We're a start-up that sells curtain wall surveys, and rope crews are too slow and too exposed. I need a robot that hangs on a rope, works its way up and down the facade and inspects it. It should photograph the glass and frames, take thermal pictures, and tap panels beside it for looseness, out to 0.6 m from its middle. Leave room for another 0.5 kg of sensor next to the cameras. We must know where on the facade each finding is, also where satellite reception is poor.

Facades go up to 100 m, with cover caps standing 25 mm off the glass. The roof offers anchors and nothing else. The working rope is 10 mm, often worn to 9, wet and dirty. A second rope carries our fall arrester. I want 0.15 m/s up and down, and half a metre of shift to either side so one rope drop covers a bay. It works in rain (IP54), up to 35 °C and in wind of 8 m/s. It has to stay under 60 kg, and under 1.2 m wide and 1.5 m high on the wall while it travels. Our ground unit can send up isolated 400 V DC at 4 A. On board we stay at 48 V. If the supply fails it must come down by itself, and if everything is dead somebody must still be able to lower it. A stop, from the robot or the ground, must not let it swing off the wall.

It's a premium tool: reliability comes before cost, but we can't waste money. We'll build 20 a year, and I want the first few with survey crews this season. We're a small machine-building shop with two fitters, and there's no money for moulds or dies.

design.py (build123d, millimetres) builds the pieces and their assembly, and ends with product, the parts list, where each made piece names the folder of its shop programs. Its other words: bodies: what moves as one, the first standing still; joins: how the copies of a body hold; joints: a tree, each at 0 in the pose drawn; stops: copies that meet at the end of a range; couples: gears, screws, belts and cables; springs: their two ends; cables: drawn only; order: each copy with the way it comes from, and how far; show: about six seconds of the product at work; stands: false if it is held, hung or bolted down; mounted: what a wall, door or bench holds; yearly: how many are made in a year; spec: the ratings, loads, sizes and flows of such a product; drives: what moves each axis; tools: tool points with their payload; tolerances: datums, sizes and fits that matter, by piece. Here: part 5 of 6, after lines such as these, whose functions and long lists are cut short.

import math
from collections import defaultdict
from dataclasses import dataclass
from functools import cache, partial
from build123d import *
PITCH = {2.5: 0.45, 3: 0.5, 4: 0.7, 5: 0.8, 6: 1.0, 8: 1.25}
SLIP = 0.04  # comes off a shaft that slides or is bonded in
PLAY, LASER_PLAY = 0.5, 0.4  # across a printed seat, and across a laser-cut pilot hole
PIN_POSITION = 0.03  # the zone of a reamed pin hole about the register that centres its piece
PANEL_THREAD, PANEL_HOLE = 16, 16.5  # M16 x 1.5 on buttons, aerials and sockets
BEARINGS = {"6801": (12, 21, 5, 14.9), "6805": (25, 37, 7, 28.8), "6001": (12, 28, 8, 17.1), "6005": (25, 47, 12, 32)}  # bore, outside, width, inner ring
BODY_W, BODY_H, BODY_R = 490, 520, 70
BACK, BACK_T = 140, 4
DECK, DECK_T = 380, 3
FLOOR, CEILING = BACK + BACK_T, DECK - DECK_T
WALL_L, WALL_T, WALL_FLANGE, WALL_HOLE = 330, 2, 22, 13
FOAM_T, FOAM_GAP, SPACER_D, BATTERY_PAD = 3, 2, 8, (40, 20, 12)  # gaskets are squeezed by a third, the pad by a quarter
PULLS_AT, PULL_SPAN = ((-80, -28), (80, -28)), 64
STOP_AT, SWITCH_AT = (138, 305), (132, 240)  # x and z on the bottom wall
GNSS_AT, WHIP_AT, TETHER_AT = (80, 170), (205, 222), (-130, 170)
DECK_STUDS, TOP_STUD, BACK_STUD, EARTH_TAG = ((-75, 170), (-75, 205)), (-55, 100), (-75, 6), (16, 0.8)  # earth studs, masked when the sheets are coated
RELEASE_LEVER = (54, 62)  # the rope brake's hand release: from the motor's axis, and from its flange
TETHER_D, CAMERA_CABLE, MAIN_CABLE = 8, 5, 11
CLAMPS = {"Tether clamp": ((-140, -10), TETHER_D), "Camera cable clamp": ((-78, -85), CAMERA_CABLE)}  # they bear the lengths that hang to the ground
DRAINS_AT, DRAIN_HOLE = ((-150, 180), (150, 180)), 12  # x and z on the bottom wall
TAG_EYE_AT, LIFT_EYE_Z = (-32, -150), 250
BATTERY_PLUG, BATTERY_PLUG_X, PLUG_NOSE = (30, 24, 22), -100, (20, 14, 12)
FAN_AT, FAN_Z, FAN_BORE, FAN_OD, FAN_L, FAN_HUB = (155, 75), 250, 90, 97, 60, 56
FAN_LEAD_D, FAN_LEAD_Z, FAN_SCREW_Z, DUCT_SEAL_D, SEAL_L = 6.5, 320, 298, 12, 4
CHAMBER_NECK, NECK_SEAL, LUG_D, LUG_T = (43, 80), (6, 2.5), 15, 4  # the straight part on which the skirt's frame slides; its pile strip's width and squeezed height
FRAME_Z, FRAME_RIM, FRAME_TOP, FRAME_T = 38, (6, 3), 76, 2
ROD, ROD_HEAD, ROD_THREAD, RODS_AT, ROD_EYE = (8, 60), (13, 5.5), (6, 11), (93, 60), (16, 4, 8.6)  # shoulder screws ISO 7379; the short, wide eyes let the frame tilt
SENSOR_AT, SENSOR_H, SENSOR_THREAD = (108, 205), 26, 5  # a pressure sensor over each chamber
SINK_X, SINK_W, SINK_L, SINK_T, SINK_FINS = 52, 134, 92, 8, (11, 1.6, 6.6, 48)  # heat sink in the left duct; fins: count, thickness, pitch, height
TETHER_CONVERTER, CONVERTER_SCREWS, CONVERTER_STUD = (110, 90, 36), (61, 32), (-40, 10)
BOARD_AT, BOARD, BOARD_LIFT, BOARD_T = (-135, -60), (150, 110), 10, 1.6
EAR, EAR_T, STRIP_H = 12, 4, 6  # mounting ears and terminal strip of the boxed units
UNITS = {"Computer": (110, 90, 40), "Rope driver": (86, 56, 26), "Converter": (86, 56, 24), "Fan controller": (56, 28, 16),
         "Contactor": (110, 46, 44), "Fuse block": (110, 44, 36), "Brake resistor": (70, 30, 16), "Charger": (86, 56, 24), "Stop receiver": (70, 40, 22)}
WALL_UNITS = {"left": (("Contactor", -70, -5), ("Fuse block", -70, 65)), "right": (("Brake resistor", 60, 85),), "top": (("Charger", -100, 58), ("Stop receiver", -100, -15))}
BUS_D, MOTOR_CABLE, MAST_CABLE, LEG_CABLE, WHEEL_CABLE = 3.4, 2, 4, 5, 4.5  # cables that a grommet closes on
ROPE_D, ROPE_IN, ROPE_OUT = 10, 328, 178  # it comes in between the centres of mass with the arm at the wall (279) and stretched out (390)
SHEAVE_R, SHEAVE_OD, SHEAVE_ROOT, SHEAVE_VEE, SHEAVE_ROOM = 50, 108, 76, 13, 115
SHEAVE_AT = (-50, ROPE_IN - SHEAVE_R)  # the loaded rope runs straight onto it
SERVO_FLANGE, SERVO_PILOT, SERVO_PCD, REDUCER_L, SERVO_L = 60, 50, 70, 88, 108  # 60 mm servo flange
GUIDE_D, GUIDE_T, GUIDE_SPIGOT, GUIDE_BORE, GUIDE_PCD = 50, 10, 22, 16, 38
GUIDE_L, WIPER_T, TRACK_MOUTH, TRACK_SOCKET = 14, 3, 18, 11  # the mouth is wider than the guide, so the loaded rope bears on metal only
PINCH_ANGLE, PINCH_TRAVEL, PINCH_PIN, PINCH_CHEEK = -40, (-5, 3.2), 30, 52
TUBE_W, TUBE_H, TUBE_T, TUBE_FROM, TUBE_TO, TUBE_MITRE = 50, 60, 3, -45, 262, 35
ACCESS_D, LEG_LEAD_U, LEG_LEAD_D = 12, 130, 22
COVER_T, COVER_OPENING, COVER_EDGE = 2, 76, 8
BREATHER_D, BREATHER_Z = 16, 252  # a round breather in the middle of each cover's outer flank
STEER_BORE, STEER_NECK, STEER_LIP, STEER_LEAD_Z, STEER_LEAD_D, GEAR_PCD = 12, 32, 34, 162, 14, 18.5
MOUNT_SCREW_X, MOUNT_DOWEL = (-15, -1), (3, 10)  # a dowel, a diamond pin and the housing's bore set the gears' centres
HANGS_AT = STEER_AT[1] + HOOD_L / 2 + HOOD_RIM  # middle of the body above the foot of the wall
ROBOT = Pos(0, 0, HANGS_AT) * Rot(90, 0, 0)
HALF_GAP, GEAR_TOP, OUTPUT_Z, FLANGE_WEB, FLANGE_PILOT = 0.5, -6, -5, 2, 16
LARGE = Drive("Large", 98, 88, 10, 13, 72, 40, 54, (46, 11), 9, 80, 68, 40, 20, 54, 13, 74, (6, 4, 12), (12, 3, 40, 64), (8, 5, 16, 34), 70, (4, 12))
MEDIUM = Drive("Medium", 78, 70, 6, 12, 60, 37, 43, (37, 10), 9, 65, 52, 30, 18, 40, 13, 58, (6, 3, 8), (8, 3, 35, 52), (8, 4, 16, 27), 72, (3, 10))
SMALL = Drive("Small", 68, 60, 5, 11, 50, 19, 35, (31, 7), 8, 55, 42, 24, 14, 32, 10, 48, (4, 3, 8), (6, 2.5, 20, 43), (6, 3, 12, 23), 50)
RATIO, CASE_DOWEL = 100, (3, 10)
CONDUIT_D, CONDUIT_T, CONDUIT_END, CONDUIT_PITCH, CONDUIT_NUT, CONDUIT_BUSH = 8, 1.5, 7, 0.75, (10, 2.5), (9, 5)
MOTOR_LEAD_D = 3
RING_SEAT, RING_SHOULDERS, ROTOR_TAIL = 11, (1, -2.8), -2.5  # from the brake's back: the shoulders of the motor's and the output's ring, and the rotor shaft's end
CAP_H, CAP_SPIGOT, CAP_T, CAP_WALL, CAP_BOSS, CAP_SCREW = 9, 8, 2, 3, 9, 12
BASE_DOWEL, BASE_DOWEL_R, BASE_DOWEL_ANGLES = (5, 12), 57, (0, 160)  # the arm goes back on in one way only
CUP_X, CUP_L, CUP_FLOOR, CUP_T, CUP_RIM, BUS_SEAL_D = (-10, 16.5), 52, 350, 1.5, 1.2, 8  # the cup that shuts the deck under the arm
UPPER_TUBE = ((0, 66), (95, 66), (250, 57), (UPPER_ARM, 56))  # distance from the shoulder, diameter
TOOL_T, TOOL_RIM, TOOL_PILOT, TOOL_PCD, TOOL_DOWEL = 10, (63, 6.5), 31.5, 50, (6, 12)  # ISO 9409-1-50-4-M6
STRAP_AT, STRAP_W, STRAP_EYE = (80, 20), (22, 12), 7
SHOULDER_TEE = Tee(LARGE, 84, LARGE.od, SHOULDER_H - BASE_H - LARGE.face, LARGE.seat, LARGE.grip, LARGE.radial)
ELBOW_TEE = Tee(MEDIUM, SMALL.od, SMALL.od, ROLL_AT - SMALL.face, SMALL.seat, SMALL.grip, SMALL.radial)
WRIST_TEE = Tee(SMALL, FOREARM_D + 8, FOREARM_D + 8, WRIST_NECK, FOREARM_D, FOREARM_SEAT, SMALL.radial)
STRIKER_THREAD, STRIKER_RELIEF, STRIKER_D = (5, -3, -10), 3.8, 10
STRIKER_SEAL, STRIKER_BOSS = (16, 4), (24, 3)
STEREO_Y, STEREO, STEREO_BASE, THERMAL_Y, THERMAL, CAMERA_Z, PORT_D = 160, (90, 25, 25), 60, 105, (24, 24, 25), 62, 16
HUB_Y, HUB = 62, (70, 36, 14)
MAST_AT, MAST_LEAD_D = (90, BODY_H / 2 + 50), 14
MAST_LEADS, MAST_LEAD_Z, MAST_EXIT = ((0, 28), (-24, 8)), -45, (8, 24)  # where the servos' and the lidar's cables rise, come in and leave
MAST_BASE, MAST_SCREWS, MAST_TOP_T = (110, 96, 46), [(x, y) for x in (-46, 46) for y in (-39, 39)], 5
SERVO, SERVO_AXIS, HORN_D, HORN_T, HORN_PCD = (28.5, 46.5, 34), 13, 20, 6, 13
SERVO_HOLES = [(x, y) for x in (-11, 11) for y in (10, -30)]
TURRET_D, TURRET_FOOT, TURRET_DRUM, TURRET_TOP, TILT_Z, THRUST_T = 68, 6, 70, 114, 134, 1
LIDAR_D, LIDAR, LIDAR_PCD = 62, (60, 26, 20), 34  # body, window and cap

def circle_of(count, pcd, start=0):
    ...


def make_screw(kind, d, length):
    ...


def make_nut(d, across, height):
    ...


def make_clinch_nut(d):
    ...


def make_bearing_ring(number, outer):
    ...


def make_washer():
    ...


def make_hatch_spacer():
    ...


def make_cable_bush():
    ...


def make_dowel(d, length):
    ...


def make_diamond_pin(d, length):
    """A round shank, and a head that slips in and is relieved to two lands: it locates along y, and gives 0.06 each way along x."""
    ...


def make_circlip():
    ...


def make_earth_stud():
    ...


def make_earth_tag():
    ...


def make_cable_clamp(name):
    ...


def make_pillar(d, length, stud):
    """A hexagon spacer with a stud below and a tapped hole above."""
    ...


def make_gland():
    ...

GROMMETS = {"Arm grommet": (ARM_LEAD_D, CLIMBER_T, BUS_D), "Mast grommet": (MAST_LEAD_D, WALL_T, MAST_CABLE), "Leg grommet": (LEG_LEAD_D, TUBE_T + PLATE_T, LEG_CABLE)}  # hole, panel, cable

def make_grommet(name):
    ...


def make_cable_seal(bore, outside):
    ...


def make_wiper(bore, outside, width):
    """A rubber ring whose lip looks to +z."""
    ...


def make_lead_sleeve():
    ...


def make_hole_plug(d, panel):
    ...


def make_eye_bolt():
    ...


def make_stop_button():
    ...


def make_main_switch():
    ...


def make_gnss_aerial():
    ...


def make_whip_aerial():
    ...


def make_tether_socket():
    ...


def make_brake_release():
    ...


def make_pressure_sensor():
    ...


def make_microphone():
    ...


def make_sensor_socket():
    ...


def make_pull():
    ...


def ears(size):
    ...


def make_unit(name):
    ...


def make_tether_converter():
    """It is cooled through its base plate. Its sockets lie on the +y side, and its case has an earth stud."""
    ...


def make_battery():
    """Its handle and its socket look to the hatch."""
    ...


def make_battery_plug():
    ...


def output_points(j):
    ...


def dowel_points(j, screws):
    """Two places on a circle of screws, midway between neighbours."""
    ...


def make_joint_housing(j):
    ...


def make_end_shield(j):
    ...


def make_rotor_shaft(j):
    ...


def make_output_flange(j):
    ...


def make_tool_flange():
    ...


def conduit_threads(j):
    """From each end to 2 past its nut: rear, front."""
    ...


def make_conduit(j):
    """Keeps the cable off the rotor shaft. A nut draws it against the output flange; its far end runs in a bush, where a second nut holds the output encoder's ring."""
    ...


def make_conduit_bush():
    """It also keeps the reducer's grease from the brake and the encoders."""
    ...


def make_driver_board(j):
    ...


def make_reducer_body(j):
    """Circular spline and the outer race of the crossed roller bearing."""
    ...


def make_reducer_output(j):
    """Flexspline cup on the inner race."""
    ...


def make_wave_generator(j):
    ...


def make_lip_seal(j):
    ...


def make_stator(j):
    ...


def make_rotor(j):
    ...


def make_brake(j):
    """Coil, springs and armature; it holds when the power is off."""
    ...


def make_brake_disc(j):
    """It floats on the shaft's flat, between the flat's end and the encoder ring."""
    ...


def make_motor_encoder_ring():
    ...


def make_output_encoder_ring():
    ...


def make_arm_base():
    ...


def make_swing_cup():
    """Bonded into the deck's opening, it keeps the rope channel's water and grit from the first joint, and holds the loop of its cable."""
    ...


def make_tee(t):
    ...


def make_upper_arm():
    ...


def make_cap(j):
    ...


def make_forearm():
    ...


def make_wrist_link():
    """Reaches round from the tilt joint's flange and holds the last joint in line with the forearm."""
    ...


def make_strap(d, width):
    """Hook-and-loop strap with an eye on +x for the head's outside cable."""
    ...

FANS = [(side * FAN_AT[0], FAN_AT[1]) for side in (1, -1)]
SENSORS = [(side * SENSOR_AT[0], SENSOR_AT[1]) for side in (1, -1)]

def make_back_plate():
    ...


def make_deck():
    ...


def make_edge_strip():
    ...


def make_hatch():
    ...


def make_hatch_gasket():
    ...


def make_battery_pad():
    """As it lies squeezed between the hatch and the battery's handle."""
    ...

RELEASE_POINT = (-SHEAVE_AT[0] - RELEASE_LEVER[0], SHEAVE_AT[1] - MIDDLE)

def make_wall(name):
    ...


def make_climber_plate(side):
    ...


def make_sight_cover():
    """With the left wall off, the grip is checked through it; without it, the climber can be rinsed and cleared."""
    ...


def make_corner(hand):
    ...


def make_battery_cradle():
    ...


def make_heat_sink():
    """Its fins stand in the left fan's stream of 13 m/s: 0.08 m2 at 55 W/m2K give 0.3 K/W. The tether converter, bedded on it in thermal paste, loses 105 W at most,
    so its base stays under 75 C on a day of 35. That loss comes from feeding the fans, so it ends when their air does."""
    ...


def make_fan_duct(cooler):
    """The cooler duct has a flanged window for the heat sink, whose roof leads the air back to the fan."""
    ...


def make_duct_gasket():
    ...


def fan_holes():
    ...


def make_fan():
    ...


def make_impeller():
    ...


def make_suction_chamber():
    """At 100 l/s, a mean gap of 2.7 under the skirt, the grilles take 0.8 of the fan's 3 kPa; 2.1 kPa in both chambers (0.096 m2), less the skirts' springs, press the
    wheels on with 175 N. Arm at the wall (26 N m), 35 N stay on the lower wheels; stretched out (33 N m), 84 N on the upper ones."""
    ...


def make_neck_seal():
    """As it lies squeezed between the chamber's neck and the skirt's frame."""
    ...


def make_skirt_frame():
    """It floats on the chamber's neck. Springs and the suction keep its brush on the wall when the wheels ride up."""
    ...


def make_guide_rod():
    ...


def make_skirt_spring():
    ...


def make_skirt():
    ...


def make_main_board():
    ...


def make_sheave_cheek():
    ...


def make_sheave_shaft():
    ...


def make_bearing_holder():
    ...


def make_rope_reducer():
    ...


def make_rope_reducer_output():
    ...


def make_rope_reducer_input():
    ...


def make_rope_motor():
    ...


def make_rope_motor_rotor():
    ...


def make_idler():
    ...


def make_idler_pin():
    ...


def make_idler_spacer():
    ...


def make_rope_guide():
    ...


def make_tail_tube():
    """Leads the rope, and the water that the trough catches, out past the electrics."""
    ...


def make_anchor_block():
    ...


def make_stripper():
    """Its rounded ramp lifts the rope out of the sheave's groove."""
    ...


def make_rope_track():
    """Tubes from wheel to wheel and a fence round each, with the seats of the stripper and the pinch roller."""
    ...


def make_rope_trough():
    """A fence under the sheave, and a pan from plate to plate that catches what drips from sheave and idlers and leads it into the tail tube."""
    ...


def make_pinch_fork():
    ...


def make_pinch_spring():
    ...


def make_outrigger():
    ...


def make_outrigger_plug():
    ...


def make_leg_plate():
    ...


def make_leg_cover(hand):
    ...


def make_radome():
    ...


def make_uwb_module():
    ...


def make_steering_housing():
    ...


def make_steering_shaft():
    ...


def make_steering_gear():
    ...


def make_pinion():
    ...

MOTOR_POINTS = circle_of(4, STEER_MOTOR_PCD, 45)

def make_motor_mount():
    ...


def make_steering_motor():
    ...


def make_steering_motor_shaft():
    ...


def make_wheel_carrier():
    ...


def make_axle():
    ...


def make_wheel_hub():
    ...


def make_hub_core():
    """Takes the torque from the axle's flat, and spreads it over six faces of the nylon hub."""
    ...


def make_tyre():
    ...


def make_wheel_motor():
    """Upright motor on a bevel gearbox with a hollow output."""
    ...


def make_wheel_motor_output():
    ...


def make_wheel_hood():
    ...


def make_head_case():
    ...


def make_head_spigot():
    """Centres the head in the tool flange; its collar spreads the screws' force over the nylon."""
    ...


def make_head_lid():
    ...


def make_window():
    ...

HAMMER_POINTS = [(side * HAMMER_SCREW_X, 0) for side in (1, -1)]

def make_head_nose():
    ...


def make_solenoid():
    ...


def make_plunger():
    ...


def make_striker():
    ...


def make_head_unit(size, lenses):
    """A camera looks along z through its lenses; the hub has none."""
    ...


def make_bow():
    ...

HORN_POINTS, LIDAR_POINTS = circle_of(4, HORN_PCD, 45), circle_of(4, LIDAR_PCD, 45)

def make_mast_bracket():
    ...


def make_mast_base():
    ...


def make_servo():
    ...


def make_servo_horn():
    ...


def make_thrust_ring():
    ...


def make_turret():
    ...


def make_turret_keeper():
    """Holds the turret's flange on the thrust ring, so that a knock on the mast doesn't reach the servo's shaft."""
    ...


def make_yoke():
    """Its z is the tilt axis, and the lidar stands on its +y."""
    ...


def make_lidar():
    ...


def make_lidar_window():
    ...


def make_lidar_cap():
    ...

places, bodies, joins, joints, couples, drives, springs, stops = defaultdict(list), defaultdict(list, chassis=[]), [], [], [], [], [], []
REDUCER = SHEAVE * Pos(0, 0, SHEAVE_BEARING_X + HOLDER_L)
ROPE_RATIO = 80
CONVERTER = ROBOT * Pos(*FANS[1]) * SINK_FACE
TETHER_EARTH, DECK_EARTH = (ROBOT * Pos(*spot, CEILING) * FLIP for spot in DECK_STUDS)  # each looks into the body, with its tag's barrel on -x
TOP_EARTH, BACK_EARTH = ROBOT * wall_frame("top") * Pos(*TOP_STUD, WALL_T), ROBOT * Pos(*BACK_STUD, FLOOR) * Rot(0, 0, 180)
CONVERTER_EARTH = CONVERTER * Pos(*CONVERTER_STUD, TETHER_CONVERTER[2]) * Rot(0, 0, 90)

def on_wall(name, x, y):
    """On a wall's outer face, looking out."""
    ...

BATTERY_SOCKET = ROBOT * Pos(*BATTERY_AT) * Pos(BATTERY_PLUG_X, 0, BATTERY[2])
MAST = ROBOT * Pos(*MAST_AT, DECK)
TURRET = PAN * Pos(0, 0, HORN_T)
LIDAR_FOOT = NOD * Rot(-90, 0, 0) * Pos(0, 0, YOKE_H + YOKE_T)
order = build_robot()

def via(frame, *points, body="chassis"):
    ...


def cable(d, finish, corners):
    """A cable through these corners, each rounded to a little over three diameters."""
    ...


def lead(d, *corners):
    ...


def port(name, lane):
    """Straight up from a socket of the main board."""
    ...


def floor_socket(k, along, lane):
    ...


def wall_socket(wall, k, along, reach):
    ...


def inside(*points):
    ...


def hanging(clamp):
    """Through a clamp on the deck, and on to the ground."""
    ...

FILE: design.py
def body_cables():
    motor = lambda z: via(REDUCER * Pos(0, 0, REDUCER_L), (0, -SERVO_FLANGE / 2 - 30, z), (0, -SERVO_FLANGE / 2 - 8, z))
    fuses, contactor, charger, receiver = (partial(wall_socket, *unit) for unit in (("left", 1), ("left", 0), ("top", 0), ("top", 1)))
    strip = TETHER_CONVERTER[1] / 2 + STRIP_H
    converter = lambda along, lane: via(CONVERTER, (along, lane - FLOOR - SINK_L / 2, TETHER_CONVERTER[2] / 2), (along, strip, TETHER_CONVERTER[2] / 2))
    tag = lambda spot, side=0, reach=12: via(spot, (-EARTH_TAG[0] - reach, side * 3, 2), (-EARTH_TAG[0], side, 2))
    button = lambda x, z: inside((x, 60 - BODY_H / 2, z), (x, 32 - BODY_H / 2, z))
    under = lambda spot, z, dx=0, dy=0: via(ROBOT * Pos(*spot), (dx, dy, z), (dx, dy, DECK - 22))
    to_mast = lambda x, y: via(MAST, (x, -85, MAST_LEAD_Z), (x, y, MAST_LEAD_Z), (x, y, MAST_EXIT[1]))
    runs = [(MAIN_CABLE, via(BATTERY_SOCKET, (-BATTERY_PLUG[0] / 2, 0, BATTERY_PLUG[2] / 2), (-50, 0, BATTERY_PLUG[2] / 2)) + fuses(-42, 41)),
            (MAIN_CABLE, fuses(-24, 46)[::-1] + contactor(-24, 38)),
            (MAIN_CABLE, converter(-35, 325.5)[::-1] + fuses(42, 124)),
            (5, under(TETHER_AT, 290, 0, 4)[::-1] + converter(40, 290)),
            (4, fuses(29, 25)[::-1] + inside((-176, -41, 352), (-92, -41, 352), (-92, -20, 345), (-90, 203, 345)) + charger(10, 25)),
            (4, via(BATTERY_SOCKET, (0, BATTERY_PLUG[1] / 2, BATTERY_PLUG[2] / 2), (0, 50, BATTERY_PLUG[2] / 2)) + inside((-66, -90, 345), (-70, 203, 345)) + charger(30, 25)),
            (3, via(BATTERY_SOCKET, (-8, BATTERY_PLUG[1] / 2, BATTERY_PLUG[2] / 2), (-8, 52, BATTERY_PLUG[2] / 2)) + inside((-112, -136, 232)) + port("battery", 232)[::-1]),
            (2.5, under(TETHER_AT, 346, 4, -2)[::-1] + via(TETHER_EARTH, (-32, 0, 31)) + tag(TETHER_EARTH)),
            (2.5, tag(DECK_EARTH, -1, 20)[::-1] + inside((-111, 228, 366)) + tag(TOP_EARTH, 0, 30)),
            (2.5, tag(DECK_EARTH, 1)[::-1] + inside((-103, 185, 358), (-55, 150, 358), (-45, 130, 325), (-34, 70, 240), (-34, 60, 165)) + tag(CONVERTER_EARTH, -1, 16)),
            (2.5, tag(CONVERTER_EARTH, 1)[::-1] + inside((-46, 12, 168)) + tag(BACK_EARTH, 0, 9)),
            (4, receiver(-15, 30)[::-1] + inside((-236, 150, 245), (-236, 40, 245), (-236, 5, 195)) + port("remote", 195)[::-1]),
            (3, under(WHIP_AT, 284, -4)[::-1] + inside((150, 248, 284), (-32, 248, 284), (-45, 214, 270)) + receiver(15, 20)),
            (4, fuses(0, 78)[::-1] + inside((-123, -125, 300), (-123, -125, 248), (-123, -185, SWITCH_AT[1]), (SWITCH_AT[0], -185, SWITCH_AT[1])) + button(*SWITCH_AT)[1:]),
            (5, fuses(-8, 66)[::-1] + inside((-133, -128, 290), (-133, -128, 240)) + floor_socket(2, -28, 215)),
            (6, contactor(-44, 30)[::-1] + inside((-150, -212, 230), (10, -212, 230)) + floor_socket(1, -22, 230)),
            (FAN_LEAD_D, fuses(19, 95)[::-1] + inside((-106, -51, 262), (-60, 0, 262), (-50, 60, 262), (-50, 120, 262)) + floor_socket(4, -17, 225)),
            (FAN_LEAD_D, fuses(9, 110)[::-1] + inside((-91, -110, 245), (-60, -146, 245), (80, -146, 245), (80, -146, 200), (72, 100, 204)) + floor_socket(3, -17, 204)),
            (3, port("fans", 200) + inside((-44, 0, 200), (-44, 168, 200)) + floor_socket(4, -7, 200)),
            (3, floor_socket(4, -1, 190)[::-1] + inside((-40, 200, 190), (-40, 243, 190), (34, 243, 190), (34, 195, 190)) + floor_socket(3, -1, 190)),
            (7, port("poles", 214) + contactor(-8, 44)[:1] + contactor(-8, 0)[1:]),
            (5, floor_socket(2, 10, 200)[::-1] + inside((-125, -120, 195)) + port("supply", 195)[::-1]),
            (4, port("contactor", 232) + contactor(6, 20)),
            (4, port("drives", 230) + inside((-73, -155, 230), (62, -155, 230)) + floor_socket(1, -10, 230)),
            (4, port("computer", 224) + inside((-73, -139, 224), (105, -139, 224)) + floor_socket(0, -30, 224)),
            (4, port("stop", 200) + inside((-180, -150, 225), (-160, -195, 248), (STOP_AT[0], -195, 248), (STOP_AT[0], -195, STOP_AT[1])) + button(*STOP_AT)[1:]),
            (6, floor_socket(1, 14, 226)[::-1] + inside((125, -165, 226), (160, -135, SHEAVE_AT[1])) + motor(29)[1:]),
            (4, floor_socket(1, 26, 214)[::-1] + inside((150, -185, 214), (210, -150, 250), (210, -125, SHEAVE_AT[1])) + motor(79)[1:]),
            (4, floor_socket(1, 2, 232)[::-1] + inside((100, -160, 232), (185, -105, 236), (185, -105, 345)) + wall_socket("right", 0, 0, 36)),
            (3, under(WHIP_AT, 230)[::-1] + inside((216, 140, 230), (216, -20, 215)) + floor_socket(0, 40, 215)),
            (3, under(GNSS_AT, 340)[::-1] + inside((40, 200, 320), (40, 210, 200), (40, 248, 200), (-56, 248, 200), (-56, 200, 246), (-44, 140, 246), (-56, 0, 246)) + port("gnss", 240)[::-1]),
            (MAST_CABLE, port("mast", 225) + inside((-45, 20, 225), (-45, 246, 215), (MAST_AT[0], 240, 215)) + to_mast(*MAST_LEADS[0]) + via(MAST, (0, SERVO_AXIS, MAST_EXIT[1]))),
            (MAST_CABLE, floor_socket(0, 10, 228)[::-1] + inside((100, 0, 228), (55, 60, 228), (55, 215, 228)) + to_mast(*MAST_LEADS[1])
             + via(MAST, (-MAST_BASE[0] / 2 - 14, *MAST_EXIT), (-MAST_BASE[0] / 2 - 14, MAST_EXIT[0], 110)) + via(TURRET, (-62, 30, TILT_Z + 10), body="pan")
             + via(LIDAR_FOOT, (0, 62, 35), (0, LIDAR_D / 2, 35), body="nod"))]
    for k, (x, y), sensor in zip((3, 4), FANS, SENSORS):
        runs.append((3, inside((*sensor, FLOOR + SENSOR_H), (*sensor, 184)) + floor_socket(k, 5, 184)))
        runs.append((FAN_LEAD_D, floor_socket(k, 14, FAN_LEAD_Z)[::-1] + inside((x, y + 114, FAN_LEAD_Z), (x, y + FAN_HUB / 2, FAN_LEAD_Z))))
    exit_y, exit_z = -MAST_EXIT[0], MAST_EXIT[1]
    mast = (via(MAST, (SERVO[0] / 2, exit_y, exit_z), (MAST_BASE[0] / 2 + 14, exit_y, exit_z), (MAST_BASE[0] / 2 + 14, exit_y, 110))
            + via(TURRET, (35, -45, TILT_Z - 8), (0, -45, TILT_Z - 8), (0, -SERVO[0] / 2, TILT_Z - 8), body="pan"))
    tether = inside((*TETHER_AT, DECK + 30), (*TETHER_AT, DECK + 66)) + hanging("Tether clamp")
    release = via(REDUCER * Pos(0, RELEASE_LEVER[0], REDUCER_L), (0, 0, RELEASE_LEVER[1])) + via(on_wall("right", *RELEASE_POINT), (0, 0, -22))
    line = inside((TAG_EYE_AT[0], TAG_EYE_AT[1] - 4, BACK - 19), (TAG_EYE_AT[0], 20 - HANGS_AT, BACK - 19))
    return [lead(*run) for run in runs] + [lead(MAST_CABLE, mast), cable(TETHER_D, "#e4e2d4 rubber", tether), cable(5, "#9c9ca4 cloth", line), cable(2, "stainless steel", release)]


# ---------------------------------------------------------------- pieces

OLIVE, GREY, PALE, BLACK = "#999b86 paint", "#b2b6b6 paint", "#d6d6cc paint", "#24252c paint"
BRIGHT, DARK = "aluminium", "#24252c anodised"
AL, SHEET, CAST, STAINLESS = "aluminium 6061-T6", "aluminium 5052-H32", "aluminium A356", "stainless steel 304"
pieces = {}


def made(name, material, finish, **more):
    pieces[name] = {"folder": name.lower().replace(" ", "_"), "material": material, "finish": finish, **more}

def bought(names, what, finish=None, grams=(), threads=None, **more):
    """One bought thing; a unit that moves has a name and a mass for each part, and its tapped holes are in the first."""
    for k, name in enumerate(names.split(" + ")):
        look = finish[k] if isinstance(finish, tuple) else finish
        pieces[name] = {"bought": what, **({"finish": look} if look else {}), **({"grams": grams[k]} if grams else {}), **more}
        if threads and k == 0:
            pieces[name]["threads"] = threads


def female(d, points, z0, z1):
    return [{"male": False, "d": d, "pitch": PITCH[d], "from": [x, y, z0], "to": [x, y, z1]} for x, y in points]


def male(d, pitch, z0, z1):
    return [{"male": True, "d": d, "pitch": pitch, "from": [0, 0, z0], "to": [0, 0, z1]}]


for names, material, finish in (
        (("Back plate",), AL, DARK), (("Deck", "Hatch", "Edge strip", "Leg plate"), AL, OLIVE), (("Outrigger",), "aluminium 6063-T6", OLIVE),
        (("Top wall", "Bottom wall", "Left wall", "Right wall"), SHEET, OLIVE), (("Left climber plate", "Right climber plate"), SHEET, BRIGHT),
        (("Corner A", "Corner B", "Leg cover A", "Leg cover B", "Radome", "Outrigger plug", "Mast bracket"), "PA12", OLIVE),
        (("Battery cradle", "Fan duct", "Suction chamber", "Wheel hub", "Rope track", "Rope trough", "Pinch fork"), "PA12", "dark grey plastic"),
        (("Wheel hood", "Mast base", "Turret", "Turret keeper", "Yoke"), "PA12", BLACK), (("Hatch gasket", "Duct gasket"), "foam", "black foam"),
        (("Head case", "Head lid", "Head nose"), "PA12", PALE), (("Wrist link", "Large cap", "Medium cap"), "PA12", GREY), (("Small cap",), "PA12", BLACK),
        (("Sheave cheek", "Idler pin", "Idler spacer", "Axle", "Stripper", "Pinch spring"), STAINLESS, "stainless steel"), (("Sheave shaft", "Pinion"), "stainless steel 420", "stainless steel"),
        (("Bearing holder", "Idler", "Anchor block", "Steering motor mount", "Hub core", "Head spigot"), AL, BRIGHT), (("Steering gear",), "aluminium 7075-T6", BRIGHT),
        (("Steering housing", "Steering shaft", "Rope guide", "Tool flange"), AL, DARK), (("Wheel carrier",), "aluminium 6063-T6", DARK), (("Tail tube",), "aluminium 6063-T6", BRIGHT),
        (("Thrust ring",), "acetal (POM)", "black plastic"), (("Arm base",), AL, "#94988e paint"), (("Forearm",), AL, GREY), (("Bow",), AL, "#ecece6 paint"),
        (("Shoulder housing", "Upper arm", "Elbow housing"), CAST, GREY), (("Wrist housing",), CAST, BLACK), (("Main board",), "FR4", "green plastic"), (("Sight cover",), "acrylic", "clear")):
    for name in names:
        made(name, material, finish)
made("Striker", STAINLESS, "stainless steel", threads=male(STRIKER_THREAD[0], PITCH[5], *STRIKER_THREAD[1:]))

for j, gear, torque, brake, masses in ((LARGE, "long-cup gear set size 20 (52 N m, 107 peak)", 0.7, 1.5, (480, 280, 70, 190, 70, 150, 25)),
                                       (MEDIUM, "long-cup gear set size 17 (31 N m, 70 peak)", 0.38, 0.6, (350, 150, 50, 100, 35, 85, 15)),
                                       (SMALL, "flat gear set size 14 (5.4 N m, 19 peak)", 0.15, 0.25, (130, 80, 25, 50, 15, 45, 8))):
    size = j.name
    made(f"{size} joint housing", AL, DARK)
    made(f"{size} output flange", AL, DARK)
    made(f"{size} end shield", AL, BRIGHT)
    made(f"{size} rotor shaft", "stainless steel 303", "stainless steel")
    made(f"{size} conduit", STAINLESS, "stainless steel", threads=[thread for ends in conduit_threads(j) for thread in male(CONDUIT_END, CONDUIT_PITCH, *ends)])
    made(f"{size} driver board", "FR4", "green plastic")
    bought(f"{size} reducer output + {size} reducer + {size} wave generator", f"strain wave reducer {RATIO}:1 without a case, hollow: {gear} behind a thin crossed roller bearing", "steel",
           (masses[1], masses[0], masses[2]), female(j.output[1], output_points(j), OUTPUT_Z, j.tapped_z))
    bought(f"{size} stator + {size} rotor", f"frameless motor {j.stator_d} mm, 48 V, {torque} N m, 2.5 A peak", ("copper", "steel"), masses[3:5])
    bought(f"{size} brake + {size} brake disc", f"spring-applied brake {j.brake_d} mm, 48 V, {brake} N m", ("blackened steel", "steel"), masses[5:])
    bought(f"{size} seal", f"shaft seal {j.hub_d} x {j.gear_d} x 4", "black rubber", (5,), material="rubber NBR")
for name in ("Cooler duct", "Skirt frame", "Swing cup"):
    made(name, "PA12", "dark grey plastic")
made("Heat sink", "aluminium 6063-T6", DARK)
made("Skirt spring", STAINLESS, "stainless steel")
bought("Motor encoder ring", f"magnetic encoder ring 30 mm on a steel hub, bore {RING_SEAT} H7", "blackened steel", (9,))
bought("Output encoder ring", f"magnetic encoder ring 20 mm, absolute, on a steel hub, bore {CONDUIT_END} H7", "blackened steel", (4,))
bought("Conduit bush", "polymer plain bush {} x {} x {}".format(CONDUIT_D, *CONDUIT_BUSH), "dark grey plastic", (0.1,), material="acetal (POM)")
bought("Conduit nut", f"thin nut M{CONDUIT_END} x {CONDUIT_PITCH}", "brass", (1,), [{"male": False, "d": CONDUIT_END, "pitch": CONDUIT_PITCH, "from": [0, 0, 0], "to": [0, 0, CONDUIT_NUT[1]]}])
bought("Circlip", "DIN 471 circlip 12 x 1", "blackened steel", (0.5,), material="spring steel", flexible=True)
for name, width, colour in zip(("Upper arm strap", "Forearm strap"), STRAP_W, ("black", "#a4a8a8")):
    bought(name, f"hook-and-loop cable strap with eye, {width} mm wide", f"{colour} cloth", (width / 4,), material="fabric")

bought("Rope reducer + Rope reducer output + Rope reducer input", f"planetary gearbox 60 mm, {ROPE_RATIO}:1, 44 N m, keyed 14 mm shaft", (BRIGHT, "steel", "steel"), (700, 400, 200),
       female(5, circle_of(4, SERVO_PCD, 45), 0, 13) + female(5, circle_of(4, SERVO_PCD, 45), REDUCER_L, REDUCER_L - 13))
bought("Rope motor + Rope motor rotor", "servo motor 60 mm, 48 V 200 W, 3000 rpm, with encoder, spring-applied brake of 1.3 N m with hand release lever, and centrifugal brake from 3600 rpm",
       ("black paint", "steel"), (1100, 350))
bought("Fan + Impeller", "brushless motor in a 90 mm vane-axial fan with aluminium housing, 48 V 600 W, 3 kPa at 100 l/s", (DARK, "black plastic"), (430, 50),
       [{"male": False, "d": 3, "pitch": 0.5, "from": list(h.at), "to": [a + (FAN_OD - FAN_BORE) / 2 * v for a, v in zip(h.at, h.along)]} for h in fan_holes()])
bought("Steering motor + Steering motor shaft", "planetary servo gearmotor 36 mm, 24 V 15 W, 2.2 N m, with battery-free multi-turn absolute encoder and CAN driver", ("black paint", "steel"), (340, 20), female(3, MOTOR_POINTS, 0, 7))
bought("Wheel motor + Wheel motor output", "right-angle servo gearmotor 100:1, 24 V 30 W, 4 N m, hollow shaft, with encoder and CAN driver, IP65", ("black paint", "steel"), (520, 35))
bought("Tyre", "solid rubber tyre 125 x 40, bore 100", "black rubber", (190,), material="rubber EPDM")
bought("Servo + Servo horn", "sealed bus servo 24 V 15 W, 4 N m, with absolute encoder", ("black plastic", BRIGHT), (75, 10), female(2.5, SERVO_HOLES, 0, -6) + female(2.5, SERVO_HOLES, -SERVO[2], 6 - SERVO[2]))
pieces["Servo horn"]["threads"] = female(2.5, HORN_POINTS, HORN_T, 0.5) + female(2.5, HORN_POINTS, -SERVO[2] - HORN_T, -SERVO[2] - 0.5)
bought("Lidar + Lidar window + Lidar cap", "scanning lidar 62 mm, 7 W, data and power over Ethernet, IP67", ("#8c9098 paint", "black glass", "#b8bcc4 paint"), (190, 50, 25), female(3, LIDAR_POINTS, 0, 8))
bought("Solenoid + Plunger", "push solenoid 30 mm, 48 V 20 W pulsed, 10 mm stroke, with return spring", "zinc steel", (130, 22), female(3, HAMMER_POINTS, 0, -5))
pieces["Plunger"]["threads"] = female(5, [(0, 0)], -1, -13)
bought("Stereo camera", "stereo depth camera, 5 V 2 W", BRIGHT, (75,))
bought("Thermal camera", "thermal camera core 640 x 512, 5 V 1 W", "black plastic", (25,))
bought("Head hub", "camera hub and solenoid driver, 48 V 6 W, Ethernet and CAN with 120 ohm terminator, and a port that passes on Ethernet and 48 V 0.2 A", "black plastic", (55,))
bought("Window", "lens window 16 x 1", "black glass", (0.6,), material="glass")
bought("Thermal window", "germanium window 16 x 1, hard-coated for 8 to 14 um", "black glass", (1.1,), material="germanium")
bought("Battery", "lithium-ion battery 48 V 12 Ah, 50 A, with carrying handle, protection board, charge gauge with serial data line, separate 6 A charge port and thermistor", "#2c4a8c plastic", (3000,))
bought("Battery plug", "right-angle battery plug, keyed and finger-safe: two poles of 60 A, and eight pins for charging, thermistor and charge gauge", "#d8a020 plastic", (30,))
bought("Skirt", f"flexible strip brush with a foil between its nylon bristles, {FRAME_Z} high, on a rubber back, joined to a ring", "black rubber", (95,))
bought("Neck seal", f"self-adhesive pile strip with a centre fin, {NECK_SEAL[0]} wide and {NECK_SEAL[1] + 0.5:g} high", "black cloth", (6,), material="felt")
bought("Guide rod", "ISO 7379 shoulder screw {} x {}, M{}, stainless".format(*ROD, ROD_THREAD[0]), "stainless steel", (31,), male(ROD_THREAD[0], PITCH[ROD_THREAD[0]], 0, -ROD_THREAD[1]))
bought("Pressure sensor", f"pressure sensor, 0 to -5 kPa, 5 V, with sealed M{SENSOR_THREAD} port", "stainless steel", (14,), male(SENSOR_THREAD, PITCH[SENSOR_THREAD], 0, -BACK_T))
bought("Tether converter", "isolated converter, 400 V DC to 55 V, 28 A, base-plate cooled to 100 C, with input fuse, thermal cut-out and earth stud", BRIGHT, (620,),
       [{"male": True, "d": 4, "pitch": PITCH[4], "from": [*CONVERTER_STUD, TETHER_CONVERTER[2]], "to": [*CONVERTER_STUD, TETHER_CONVERTER[2] + 8]}])
bought("Rope wiper", f"wiper ring {ROPE_D} x {GUIDE_SPIGOT + PLAY} x {WIPER_T}", "black rubber", (1,), material="rubber NBR")
bought("Striker seal", "rod wiper seal {} x {} x {}".format(STRIKER_D, *STRIKER_SEAL), "black rubber", (0.5,), material="rubber NBR")
bought("Drain plug", f"breather and drain grommet with filter, for a {DRAIN_HOLE} mm hole in {WALL_T} mm", "#70746c rubber", (0.8,), material="rubber EPDM")
bought("Breather", f"breather grommet with membrane, IP66, for a {BREATHER_D} mm hole in {COVER_T} mm", "#d0d0c4 rubber", (1.3,), material="rubber EPDM")
bought("Earth tag", "ring terminal M4, serrated", "brass", (1,))
for name, (_, d) in CLAMPS.items():
    bought(name, f"two-part cable clamp with rubber grip for a {d} mm cable", "#d0d0c4 plastic", (22,), material="PA6")
bought("Battery pad", "foam pad {} x {} x {}, self-adhesive".format(*BATTERY_PAD), "black foam", (1.5,), material="foam")
bought("Hatch spacer", f"spacer ring 4.3 x {SPACER_D} x {FOAM_GAP}, stainless", "stainless steel", (0.6,))
bought("Cable bush", f"nylon bush {STEER_BORE - 3} x {STEER_BORE} x 10", "white plastic", (0.6,), material="PA6")
bought("Blanking plug", f"blanking grommet for a {ACCESS_D} mm hole in {TUBE_T} mm", "black rubber", (0.8,), material="rubber EPDM")
bought("Pull", "bow handle, 64 mm centres, M4", "#e8eaea paint", (35,), female(4, [(-PULL_SPAN / 2, 0), (PULL_SPAN / 2, 0)], 0, 10))
bought("UWB module", "UWB ranging module with patch aerial, 24 V 0.5 W, CAN", "white plastic", (25,))
bought("Eye bolt", "DIN 580 eye bolt M8, stainless", "stainless steel", (55,), male(8, PITCH[8], 0, -13))
for name, what, finish, grams in (("Stop button", "emergency stop button, two break contacts, 24 V 3 A, IP65", "#6a1c1c plastic", 45), ("Main switch", "rotary main switch 60 V 3 A, IP65", "black plastic", 35),
                                  ("GNSS aerial", "GNSS receiver with aerial, 12 V 0.5 W", "white plastic", 60), ("Whip aerial", "radio whip aerial with two feeds, 2.4 GHz and 868 MHz", "#50544c plastic", 20),
                                  ("Tether socket", "tether socket with plug, finger-safe: 400 V DC 5 A and earth, IP67", "#d0d0c4 plastic", 45),
                                  ("Brake release", "pull ring with return spring, locking pin and steel wire, panel mount, IP65", "stainless steel", 50),
                                  ("Microphone", "measuring microphone 5 V, panel mount", "black plastic", 15),
                                  ("Sensor socket", "eight-pole socket with cap: Ethernet and 48 V 0.2 A, IP67", "black plastic", 15)):
    bought(name, what, finish, (grams,), male(PANEL_THREAD, 1.5, 0, -14))
for name, what, finish, grams in (("Computer", "fanless computer with radio and a powered Ethernet port, 12 V 20 W", "black paint", 450), ("Rope driver", "servo driver 48 V 15 A with brake output and chopper, CAN with 120 ohm terminator", "#2c4a8c paint", 190),
                                  ("Converter", "DC converter 48 V to 24 V 15 A", BRIGHT, 220), ("Fan controller", "brushless speed controller 48 V 20 A with pressure input, CAN and switchable terminator; it holds its set suction when the bus is silent", BRIGHT, 70),
                                  ("Contactor", "two two-pole safety contactors in series, 48 V 50 A and 24 V 25 A, with mirror contacts and 24 V coils, in a box with inrush limiters, "
                                   "fused 48 V outputs of 15 and 5 A and CAN passed through", "grey plastic", 420),
                                  ("Fuse block", "fuse block 58 V with an ideal diode in each of its two inputs and main relay 50 A: 40, 30, 15, 15, 10, 5 and 1 A fuses", "black plastic", 240),
                                  ("Charger", "lithium charger, 55 V DC to 54.6 V, limited to 3 A, with thermistor input (0 to 45 C); it backs off when its input sags", BRIGHT, 170),
                                  ("Stop receiver", "radio emergency stop receiver 868 MHz, 24 V 2 W, with two safety contacts that open when the link is lost", "#d8a020 plastic", 90),
                                  ("Brake resistor", "braking resistor 22 ohm 100 W", BRIGHT, 70)):
    on_wall_ears = any(name == unit[0] for units in WALL_UNITS.values() for unit in units)
    bought(name, what, finish, (grams,), female(4, ears(UNITS[name]), 0, EAR_T) if on_wall_ears else None)
for d, length, stud, grams in ((3, BOARD_LIFT, BACK_T, 1.5), (2.5, 18, 10, 2.5), (2.5, 15, 10, 2.1)):
    bought(f"Board pillar M{d}x{length}", f"hexagon spacer M{d} x {length}, male and female", "brass", (grams,), male(d, PITCH[d], 0, -stud) + female(d, [(0, 0)], length, length - 7))
for number in BEARINGS:
    bought(f"Bearing {number} inner + Bearing {number} outer", f"BEARING {number}")
for name, what in (("Clinch nut M4", "CLINCH M4"), ("Clinch nut M6", "CLINCH M6"), ("Lock nut M4", "ISO10511 M4"), ("Lock nut M5", "ISO7040 M5"), ("Lock nut M6", "ISO7040 M6"),
                   ("Nut M8", "ISO4032 M8"), ("Panel nut", "ISO4035 M16x1.5"),
                   ("Gland nut", "ISO4035 M12x1.5"), ("Pinch pin", f"ISO2338 12x{PINCH_PIN}"), ("Earth stud", "STUD M4x12")):
    bought(name, what, "stainless steel")
for d, length in (MOUNT_DOWEL, BASE_DOWEL, TOOL_DOWEL):
    bought(f"Dowel {d}x{length}", f"ISO2338 {d}x{length}", "stainless steel")
for (d, length), grams in ((CASE_DOWEL, 0.5), (LARGE.dowel, 1)):
    bought(f"Diamond pin {d}x{length}", f"diamond locating pin {d} x {length}, shank r6, head {d - SLIP:g}, hardened stainless", "stainless steel", (grams,))
bought("Cap fixing screw", f"countersunk thread-forming screw 3 x {CAP_SCREW} for plastics, stainless", "stainless steel", (0.6,), male(3, -1.1, -1.9, -CAP_SCREW))
for name, (hole, panel, bore) in GROMMETS.items():
    bought(name, f"sealing grommet for a {bore} mm cable, in a {hole} mm hole in {panel} mm", "black rubber", (hole * hole * (panel + 3) / 1000,), material="rubber EPDM")
bought("Cable seal", f"plug-in grommet for a {WHEEL_CABLE} mm cable, in a {STEER_LEAD_D} mm hole", "black rubber", (0.6,), material="rubber EPDM")
bought("Duct seal", f"plug-in grommet for a {FAN_LEAD_D} mm cable, in a {DUCT_SEAL_D} mm hole", "black rubber", (0.4,), material="rubber EPDM")
bought("Bus seal", f"plug-in grommet for a {BUS_D} mm cable, in a {BUS_SEAL_D} mm hole", "black rubber", (0.2,), material="rubber EPDM")
bought("Lead sleeve", f"silicone bush {MOTOR_CABLE} x {MOTOR_LEAD_D} x 7", "white rubber", (0.03,), material="silicone")
bought("Gland", "GLAND M12", "white plastic")
bought("Axle washer", "ISO 7093 large washer M5", "stainless steel", (1.4,))
for name in places:
    kind, screw, size = (name.split() + [""] * 2)[:3]
    if (kind, screw) == ("Reducer", "screw"):
        bought(name, f"ISO4762 {size} class 12.9", "blackened steel")
    elif screw == "screw":
        bought(name, f"{ {'Cap': 'ISO4762', 'Button': 'ISO7380', 'Sunk': 'ISO10642', 'Set': 'ISO4026', 'Tapping': 'TAPPING'}[kind]} {size}", "stainless steel")


def pinned(face, register, pins, z, d):
    """Pin holes that are held close to the face on which their piece seats, and to the register that centres it."""
    return {"general": "ISO 2768-mK", "datums": [face, register], "features": [{"at": [x, y, z], "d": d, "size": "H7", "position": PIN_POSITION} for x, y in pins]}


tolerances = {}
for j in (LARGE, MEDIUM):
    tolerances[f"{j.name} joint housing"] = pinned([j.out_d / 2, 0, j.gear_end], [j.gear_d / 2 + SLIP / 2, 0, j.gear_end + 2], dowel_points(j, j.case), j.gear_end - 2, CASE_DOWEL[0])
    tolerances[f"{j.name} output flange"] = pinned([FLANGE_PILOT / 2 + 1, 0, OUTPUT_Z], [FLANGE_PILOT / 2 - SLIP / 2, 0, OUTPUT_Z - 1], dowel_points(j, j.output), OUTPUT_Z + 2, j.dowel[0])


def copies(name, shape):
    return [spot * shape for spot in places[name]]


if __name__ == "__main__":
    assembly = Compound(children=[
        *copies("Back plate", make_back_plate()),  # Back plate
        *copies("Main board", make_main_board()),  # Main board
        *copies("Right climber plate", make_climber_plate(1)),  # Right climber plate
        *copies("Bearing holder", make_bearing_holder()),  # Bearing holder
        *copies("Sheave shaft", make_sheave_shaft()),  # Sheave shaft
        *copies("Sheave cheek", make_sheave_cheek()),  # Sheave cheek
        *copies("Rope trough", make_rope_trough()),  # Rope trough
        *copies("Rope track", make_rope_track()),  # Rope track
        *copies("Pinch spring", make_pinch_spring()),  # Pinch spring
        *copies("Pinch fork", make_pinch_fork()),  # Pinch fork
        *copies("Stripper", make_stripper()),  # Stripper
        *copies("Anchor block", make_anchor_block()),  # Anchor block
        *copies("Idler", make_idler()),  # Idler
        *copies("Idler pin", make_idler_pin()),  # Idler pin
        *copies("Idler spacer", make_idler_spacer()),  # Idler spacer
        *copies("Left climber plate", make_climber_plate(-1)),  # Left climber plate
        *copies("Fan duct", make_fan_duct(False)),  # Fan duct
        *copies("Cooler duct", make_fan_duct(True)),  # Cooler duct
        *copies("Heat sink", make_heat_sink()),  # Heat sink
        *copies("Duct gasket", make_duct_gasket()),  # Duct gasket
        *copies("Top wall", make_wall("top")),  # Top wall
        *copies("Rope guide", make_rope_guide()),  # Rope guide
        *copies("Mast bracket", make_mast_bracket()),  # Mast bracket
        *copies("Left wall", make_wall("left")),  # Left wall
        *copies("Bottom wall", make_wall("bottom")),  # Bottom wall
        *copies("Tail tube", make_tail_tube()),  # Tail tube
        *copies("Battery cradle", make_battery_cradle()),  # Battery cradle
        *copies("Right wall", make_wall("right")),  # Right wall
        *copies("Leg plate", make_leg_plate()),  # Leg plate
        *copies("Outrigger", make_outrigger()),  # Outrigger
        *copies("Outrigger plug", make_outrigger_plug()),  # Outrigger plug
        *copies("Steering housing", make_steering_housing()),  # Steering housing
        *copies("Steering motor mount", make_motor_mount()),  # Steering motor mount
        *copies("Pinion", make_pinion()),  # Pinion
        *copies("Wheel carrier", make_wheel_carrier()),  # Wheel carrier
        *copies("Steering shaft", make_steering_shaft()),  # Steering shaft
        *copies("Wheel hub", make_wheel_hub()),  # Wheel hub
        *copies("Axle", make_axle()),  # Axle
        *copies("Wheel hood", make_wheel_hood()),  # Wheel hood
        *copies("Steering gear", make_steering_gear()),  # Steering gear
        *copies("Leg cover A", make_leg_cover(1)),  # Leg cover A
        *copies("Radome", make_radome()),  # Radome
        *copies("Corner A", make_corner(1)),  # Corner A
        *copies("Leg cover B", make_leg_cover(-1)),  # Leg cover B
        *copies("Corner B", make_corner(-1)),  # Corner B
        *copies("Deck", make_deck()),  # Deck
        *copies("Hatch", make_hatch()),  # Hatch
        *copies("Hatch gasket", make_hatch_gasket()),  # Hatch gasket
        *copies("Mast base", make_mast_base()),  # Mast base
        *copies("Thrust ring", make_thrust_ring()),  # Thrust ring
        *copies("Turret", make_turret()),  # Turret
        *copies("Turret keeper", make_turret_keeper()),  # Turret keeper
        *copies("Yoke", make_yoke()),  # Yoke
        *copies("Arm base", make_arm_base()),  # Arm base
        *copies("Large joint housing", make_joint_housing(LARGE)),  # Large joint housing
        *copies("Large rotor shaft", make_rotor_shaft(LARGE)),  # Large rotor shaft
        *copies("Large end shield", make_end_shield(LARGE)),  # Large end shield
        *copies("Large output flange", make_output_flange(LARGE)),  # Large output flange
        *copies("Large conduit", make_conduit(LARGE)),  # Large conduit
        *copies("Large driver board", make_driver_board(LARGE)),  # Large driver board
        *copies("Shoulder housing", make_tee(SHOULDER_TEE)),  # Shoulder housing
        *copies("Upper arm", make_upper_arm()),  # Upper arm
        *copies("Elbow housing", make_tee(ELBOW_TEE)),  # Elbow housing
        *copies("Medium joint housing", make_joint_housing(MEDIUM)),  # Medium joint housing
        *copies("Medium rotor shaft", make_rotor_shaft(MEDIUM)),  # Medium rotor shaft
        *copies("Medium end shield", make_end_shield(MEDIUM)),  # Medium end shield
        *copies("Medium output flange", make_output_flange(MEDIUM)),  # Medium output flange
        *copies("Medium conduit", make_conduit(MEDIUM)),  # Medium conduit
        *copies("Medium driver board", make_driver_board(MEDIUM)),  # Medium driver board
        *copies("Small joint housing", make_joint_housing(SMALL)),  # Small joint housing
        *copies("Small rotor shaft", make_rotor_shaft(SMALL)),  # Small rotor shaft
        *copies("Small end shield", make_end_shield(SMALL)),  # Small end shield
        *copies("Small output flange", make_output_flange(SMALL)),  # Small output flange
        *copies("Small conduit", make_conduit(SMALL)),  # Small conduit
        *copies("Small driver board", make_driver_board(SMALL)),  # Small driver board
        *copies("Forearm", make_forearm()),  # Forearm
        *copies("Wrist housing", make_tee(WRIST_TEE)),  # Wrist housing
        *copies("Large cap", make_cap(LARGE)),  # Large cap
        *copies("Medium cap", make_cap(MEDIUM)),  # Medium cap
        *copies("Small cap", make_cap(SMALL)),  # Small cap
        *copies("Wrist link", make_wrist_link()),  # Wrist link
        *copies("Tool flange", make_tool_flange()),  # Tool flange
        *copies("Head case", make_head_case()),  # Head case
        *copies("Bow", make_bow()),  # Bow
        *copies("Head nose", make_head_nose()),  # Head nose
        *copies("Striker", make_striker()),  # Striker
        *copies("Head lid", make_head_lid()),  # Head lid
        *copies("Head spigot", make_head_spigot()),  # Head spigot
        *copies("Hub core", make_hub_core()),  # Hub core
        *copies("Suction chamber", make_suction_chamber()),  # Suction chamber
        *copies("Skirt frame", make_skirt_frame()),  # Skirt frame
        *copies("Skirt spring", make_skirt_spring()),  # Skirt spring
        *copies("Swing cup", make_swing_cup()),  # Swing cup
        *copies("Sight cover", make_sight_cover()),  # Sight cover
        *copies("Edge strip", make_edge_strip()),  # Edge strip
        *copies("Clinch nut M6", make_clinch_nut(6)),  # Clinch nut M6
        *copies("Eye bolt", make_eye_bolt()),  # Eye bolt
        *copies("Nut M8", make_nut(8, 13, 6.8)),  # Nut M8
        *copies("Computer", make_unit("Computer")),  # Computer
        *copies("Rope driver", make_unit("Rope driver")),  # Rope driver
        *copies("Converter", make_unit("Converter")),  # Converter
        *copies("Fan controller", make_unit("Fan controller")),  # Fan controller
        *copies("Board pillar M3x10", make_pillar(3, 10, BACK_T)),  # Board pillar M3x10
        *copies("Clinch nut M4", make_clinch_nut(4)),  # Clinch nut M4
        *copies("Rope reducer", make_rope_reducer()),  # Rope reducer
        *copies("Rope reducer output", make_rope_reducer_output()),  # Rope reducer output
        *copies("Rope reducer input", make_rope_reducer_input()),  # Rope reducer input
        *copies("Rope motor", make_rope_motor()),  # Rope motor
        *copies("Rope motor rotor", make_rope_motor_rotor()),  # Rope motor rotor
        *copies("Bearing 6005 inner", make_bearing_ring("6005", False)),  # Bearing 6005 inner
        *copies("Bearing 6005 outer", make_bearing_ring("6005", True)),  # Bearing 6005 outer
        *copies("Bearing 6801 inner", make_bearing_ring("6801", False)),  # Bearing 6801 inner
        *copies("Bearing 6801 outer", make_bearing_ring("6801", True)),  # Bearing 6801 outer
        *copies("Pinch pin", make_dowel(BEARINGS["6001"][0], PINCH_PIN)),  # Pinch pin
        *copies("Bearing 6001 inner", make_bearing_ring("6001", False)),  # Bearing 6001 inner
        *copies("Bearing 6001 outer", make_bearing_ring("6001", True)),  # Bearing 6001 outer
        *copies("Arm grommet", make_grommet("Arm grommet")),  # Arm grommet
        *copies("Lock nut M5", make_nut(5, 8, 6.2)),  # Lock nut M5
        *copies("Fan", make_fan()),  # Fan
        *copies("Impeller", make_impeller()),  # Impeller
        *copies("Mast grommet", make_grommet("Mast grommet")),  # Mast grommet
        *copies("Contactor", make_unit("Contactor")),  # Contactor
        *copies("Fuse block", make_unit("Fuse block")),  # Fuse block
        *copies("Stop button", make_stop_button()),  # Stop button
        *copies("Panel nut", make_nut(16, 24, 8)),  # Panel nut
        *copies("Main switch", make_main_switch()),  # Main switch
        *copies("Brake resistor", make_unit("Brake resistor")),  # Brake resistor
        *copies("Blanking plug", make_hole_plug(ACCESS_D, TUBE_T)),  # Blanking plug
        *copies("Leg grommet", make_grommet("Leg grommet")),  # Leg grommet
        *copies("Bearing 6805 inner", make_bearing_ring("6805", False)),  # Bearing 6805 inner
        *copies("Bearing 6805 outer", make_bearing_ring("6805", True)),  # Bearing 6805 outer
        *copies("Steering motor", make_steering_motor()),  # Steering motor
        *copies("Steering motor shaft", make_steering_motor_shaft()),  # Steering motor shaft
        *copies("Cable seal", make_cable_seal(WHEEL_CABLE, STEER_LEAD_D)),  # Cable seal
        *copies("Wheel motor", make_wheel_motor()),  # Wheel motor
        *copies("Wheel motor output", make_wheel_motor_output()),  # Wheel motor output
        *copies("Tyre", make_tyre()),  # Tyre
        *copies("Axle washer", make_washer()),  # Axle washer
        *copies("Cable bush", make_cable_bush()),  # Cable bush
        *copies("UWB module", make_uwb_module()),  # UWB module
        *copies("GNSS aerial", make_gnss_aerial()),  # GNSS aerial
        *copies("Whip aerial", make_whip_aerial()),  # Whip aerial
        *copies("Tether socket", make_tether_socket()),  # Tether socket
        *copies("Battery", make_battery()),  # Battery
        *copies("Pull", make_pull()),  # Pull
        *copies("Battery pad", make_battery_pad()),  # Battery pad
        *copies("Hatch spacer", make_hatch_spacer()),  # Hatch spacer
        *copies("Servo", make_servo()),  # Servo
        *copies("Servo horn", make_servo_horn()),  # Servo horn
        *copies("Lidar", make_lidar()),  # Lidar
        *copies("Lidar window", make_lidar_window()),  # Lidar window
        *copies("Lidar cap", make_lidar_cap()),  # Lidar cap
        *copies("Large stator", make_stator(LARGE)),  # Large stator
        *copies("Large rotor", make_rotor(LARGE)),  # Large rotor
        *copies("Lead sleeve", make_lead_sleeve()),  # Lead sleeve
        *copies("Large brake", make_brake(LARGE)),  # Large brake
        *copies("Large brake disc", make_brake_disc(LARGE)),  # Large brake disc
        *copies("Board pillar M2.5x18", make_pillar(2.5, 18, 10)),  # Board pillar M2.5x18
        *copies("Large reducer", make_reducer_body(LARGE)),  # Large reducer
        *copies("Large reducer output", make_reducer_output(LARGE)),  # Large reducer output
        *copies("Large wave generator", make_wave_generator(LARGE)),  # Large wave generator
        *copies("Large seal", make_lip_seal(LARGE)),  # Large seal
        *copies("Motor encoder ring", make_motor_encoder_ring()),  # Motor encoder ring
        *copies("Output encoder ring", make_output_encoder_ring()),  # Output encoder ring
        *copies("Medium stator", make_stator(MEDIUM)),  # Medium stator
        *copies("Medium rotor", make_rotor(MEDIUM)),  # Medium rotor
        *copies("Medium brake", make_brake(MEDIUM)),  # Medium brake
        *copies("Medium brake disc", make_brake_disc(MEDIUM)),  # Medium brake disc
        *copies("Medium reducer", make_reducer_body(MEDIUM)),  # Medium reducer
        *copies("Medium reducer output", make_reducer_output(MEDIUM)),  # Medium reducer output
        *copies("Medium wave generator", make_wave_generator(MEDIUM)),  # Medium wave generator
        *copies("Medium seal", make_lip_seal(MEDIUM)),  # Medium seal
        *copies("Small stator", make_stator(SMALL)),  # Small stator
        *copies("Small rotor", make_rotor(SMALL)),  # Small rotor
        *copies("Small brake", make_brake(SMALL)),  # Small brake
        *copies("Small brake disc", make_brake_disc(SMALL)),  # Small brake disc
        *copies("Board pillar M2.5x15", make_pillar(2.5, 15, 10)),  # Board pillar M2.5x15
        *copies("Small reducer", make_reducer_body(SMALL)),  # Small reducer
        *copies("Small reducer output", make_reducer_output(SMALL)),  # Small reducer output
        *copies("Small wave generator", make_wave_generator(SMALL)),  # Small wave generator
        *copies("Small seal", make_lip_seal(SMALL)),  # Small seal
        *copies("Cap fixing screw", make_screw("Sunk", 3, CAP_SCREW)),  # Cap fixing screw
        *copies("Upper arm strap", make_strap(UPPER_TUBE[0][1], STRAP_W[0])),  # Upper arm strap
        *copies("Forearm strap", make_strap(SMALL.od, STRAP_W[1])),  # Forearm strap
        *copies("Solenoid", make_solenoid()),  # Solenoid
        *copies("Plunger", make_plunger()),  # Plunger
        *copies("Gland", make_gland()),  # Gland
        *copies("Gland nut", make_nut(12, 18, 6)),  # Gland nut
        *copies("Microphone", make_microphone()),  # Microphone
        *copies("Sensor socket", make_sensor_socket()),  # Sensor socket
        *copies("Head hub", make_head_unit(HUB, ())),  # Head hub
        *copies("Thermal camera", make_head_unit(THERMAL, (0,))),  # Thermal camera
        *copies("Stereo camera", make_head_unit(STEREO, (-STEREO_BASE / 2, STEREO_BASE / 2))),  # Stereo camera
        *copies("Window", make_window()),  # Window
        *copies("Thermal window", make_window()),  # Thermal window
        *copies("Striker seal", make_wiper(STRIKER_D, *STRIKER_SEAL)),  # Striker seal
        *copies("Rope wiper", make_wiper(ROPE_D, GUIDE_SPIGOT + PLAY, WIPER_T)),  # Rope wiper
        *copies("Skirt", make_skirt()),  # Skirt
        *copies("Duct seal", make_cable_seal(FAN_LEAD_D, DUCT_SEAL_D)),  # Duct seal
        *copies("Drain plug", make_hole_plug(DRAIN_HOLE, WALL_T)),  # Drain plug
        *copies("Breather", make_hole_plug(BREATHER_D, COVER_T)),  # Breather
        *copies("Tether converter", make_tether_converter()),  # Tether converter
        *copies("Charger", make_unit("Charger")),  # Charger
        *copies("Stop receiver", make_unit("Stop receiver")),  # Stop receiver
        *copies("Brake release", make_brake_release()),  # Brake release
        *copies("Pressure sensor", make_pressure_sensor()),  # Pressure sensor
        *copies("Neck seal", make_neck_seal()),  # Neck seal
        *copies("Guide rod", make_guide_rod()),  # Guide rod
        *copies("Lock nut M6", make_nut(6, 10, 7)),  # Lock nut M6

        *copies("Bus seal", make_cable_seal(BUS_D, BUS_SEAL_D)),  # Bus seal
        *copies("Battery plug", make_battery_plug()),  # Battery plug
        *copies("Tether clamp", make_cable_clamp("Tether clamp")),  # Tether clamp
        *copies("Camera cable clamp", make_cable_clamp("Camera cable clamp")),  # Camera cable clamp
        *copies("Earth stud", make_earth_stud()),  # Earth stud
        *copies("Earth tag", make_earth_tag()),  # Earth tag
        *copies("Lock nut M4", make_nut(4, 7, 5)),  # Lock nut M4
        *copies("Conduit bush", make_conduit_bush()),  # Conduit bush
        *copies("Conduit nut", make_nut(CONDUIT_END, *CONDUIT_NUT)),  # Conduit nut
        *copies("Circlip", make_circlip()),  # Circlip
        *copies("Dowel 3x10", make_dowel(*MOUNT_DOWEL)),  # Dowel 3x10
        *copies("Dowel 5x12", make_dowel(*BASE_DOWEL)),  # Dowel 5x12
        *copies("Dowel 6x12", make_dowel(*TOOL_DOWEL)),  # Dowel 6x12
        *copies("Diamond pin 3x10", make_diamond_pin(*CASE_DOWEL)),  # Diamond pin 3x10
        *copies("Diamond pin 4x12", make_diamond_pin(*LARGE.dowel)),  # Diamond pin 4x12
        *copies("Button screw M4x8", make_screw("Button", 4, 8)),  # Button screw M4x8
        *copies("Button screw M3x6", make_screw("Button", 3, 6)),  # Button screw M3x6
        *copies("Cap screw M5x35", make_screw("Cap", 5, 35)),  # Cap screw M5x35
        *copies("Cap screw M5x16", make_screw("Cap", 5, 16)),  # Cap screw M5x16
        *copies("Tapping screw 3.5x13", make_screw("Tapping", 3.5, 13)),  # Tapping screw 3.5x13
        *copies("Button screw M6x12", make_screw("Button", 6, 12)),  # Button screw M6x12
        *copies("Button screw M4x10", make_screw("Button", 4, 10)),  # Button screw M4x10
        *copies("Button screw M4x6", make_screw("Button", 4, 6)),  # Button screw M4x6
        *copies("Cap screw M6x12", make_screw("Cap", 6, 12)),  # Cap screw M6x12
        *copies("Cap screw M3x10", make_screw("Cap", 3, 10)),  # Cap screw M3x10
        *copies("Set screw M4x5", make_screw("Set", 4, 5)),  # Set screw M4x5
        *copies("Button screw M4x12", make_screw("Button", 4, 12)),  # Button screw M4x12
        *copies("Cap screw M4x40", make_screw("Cap", 4, 40)),  # Cap screw M4x40
        *copies("Button screw M5x10", make_screw("Button", 5, 10)),  # Button screw M5x10
        *copies("Cap screw M3x16", make_screw("Cap", 3, 16)),  # Cap screw M3x16
        *copies("Tapping screw 3.5x16", make_screw("Tapping", 3.5, 16)),  # Tapping screw 3.5x16
        *copies("Cap screw M2.5x6", make_screw("Cap", 2.5, 6)),  # Cap screw M2.5x6
        *copies("Cap screw M2.5x10", make_screw("Cap", 2.5, 10)),  # Cap screw M2.5x10
        *copies("Cap screw M2.5x8", make_screw("Cap", 2.5, 8)),  # Cap screw M2.5x8
        *copies("Cap screw M6x20", make_screw("Cap", 6, 20)),  # Cap screw M6x20
        *copies("Reducer screw M3x40", make_screw("Cap", 3, 40)),  # Reducer screw M3x40
        *copies("Reducer screw M5x16", make_screw("Cap", 5, 16)),  # Reducer screw M5x16
        *copies("Sunk screw M4x12", make_screw("Sunk", 4, 12)),  # Sunk screw M4x12
        *copies("Reducer screw M3x35", make_screw("Cap", 3, 35)),  # Reducer screw M3x35
        *copies("Reducer screw M4x16", make_screw("Cap", 4, 16)),  # Reducer screw M4x16
        *copies("Sunk screw M3x8", make_screw("Sunk", 3, 8)),  # Sunk screw M3x8
        *copies("Reducer screw M2.5x20", make_screw("Cap", 2.5, 20)),  # Reducer screw M2.5x20
        *copies("Reducer screw M3x12", make_screw("Cap", 3, 12)),  # Reducer screw M3x12
        *copies("Button screw M3x8", make_screw("Button", 3, 8)),  # Button screw M3x8
    ])

CLIMB = math.degrees(200 / SHEAVE_R)  # sheave degrees for 200 mm of rope
PINCH_RATIO = (2 * SHEAVE_R + ROPE_D) / BEARINGS["6001"][1]
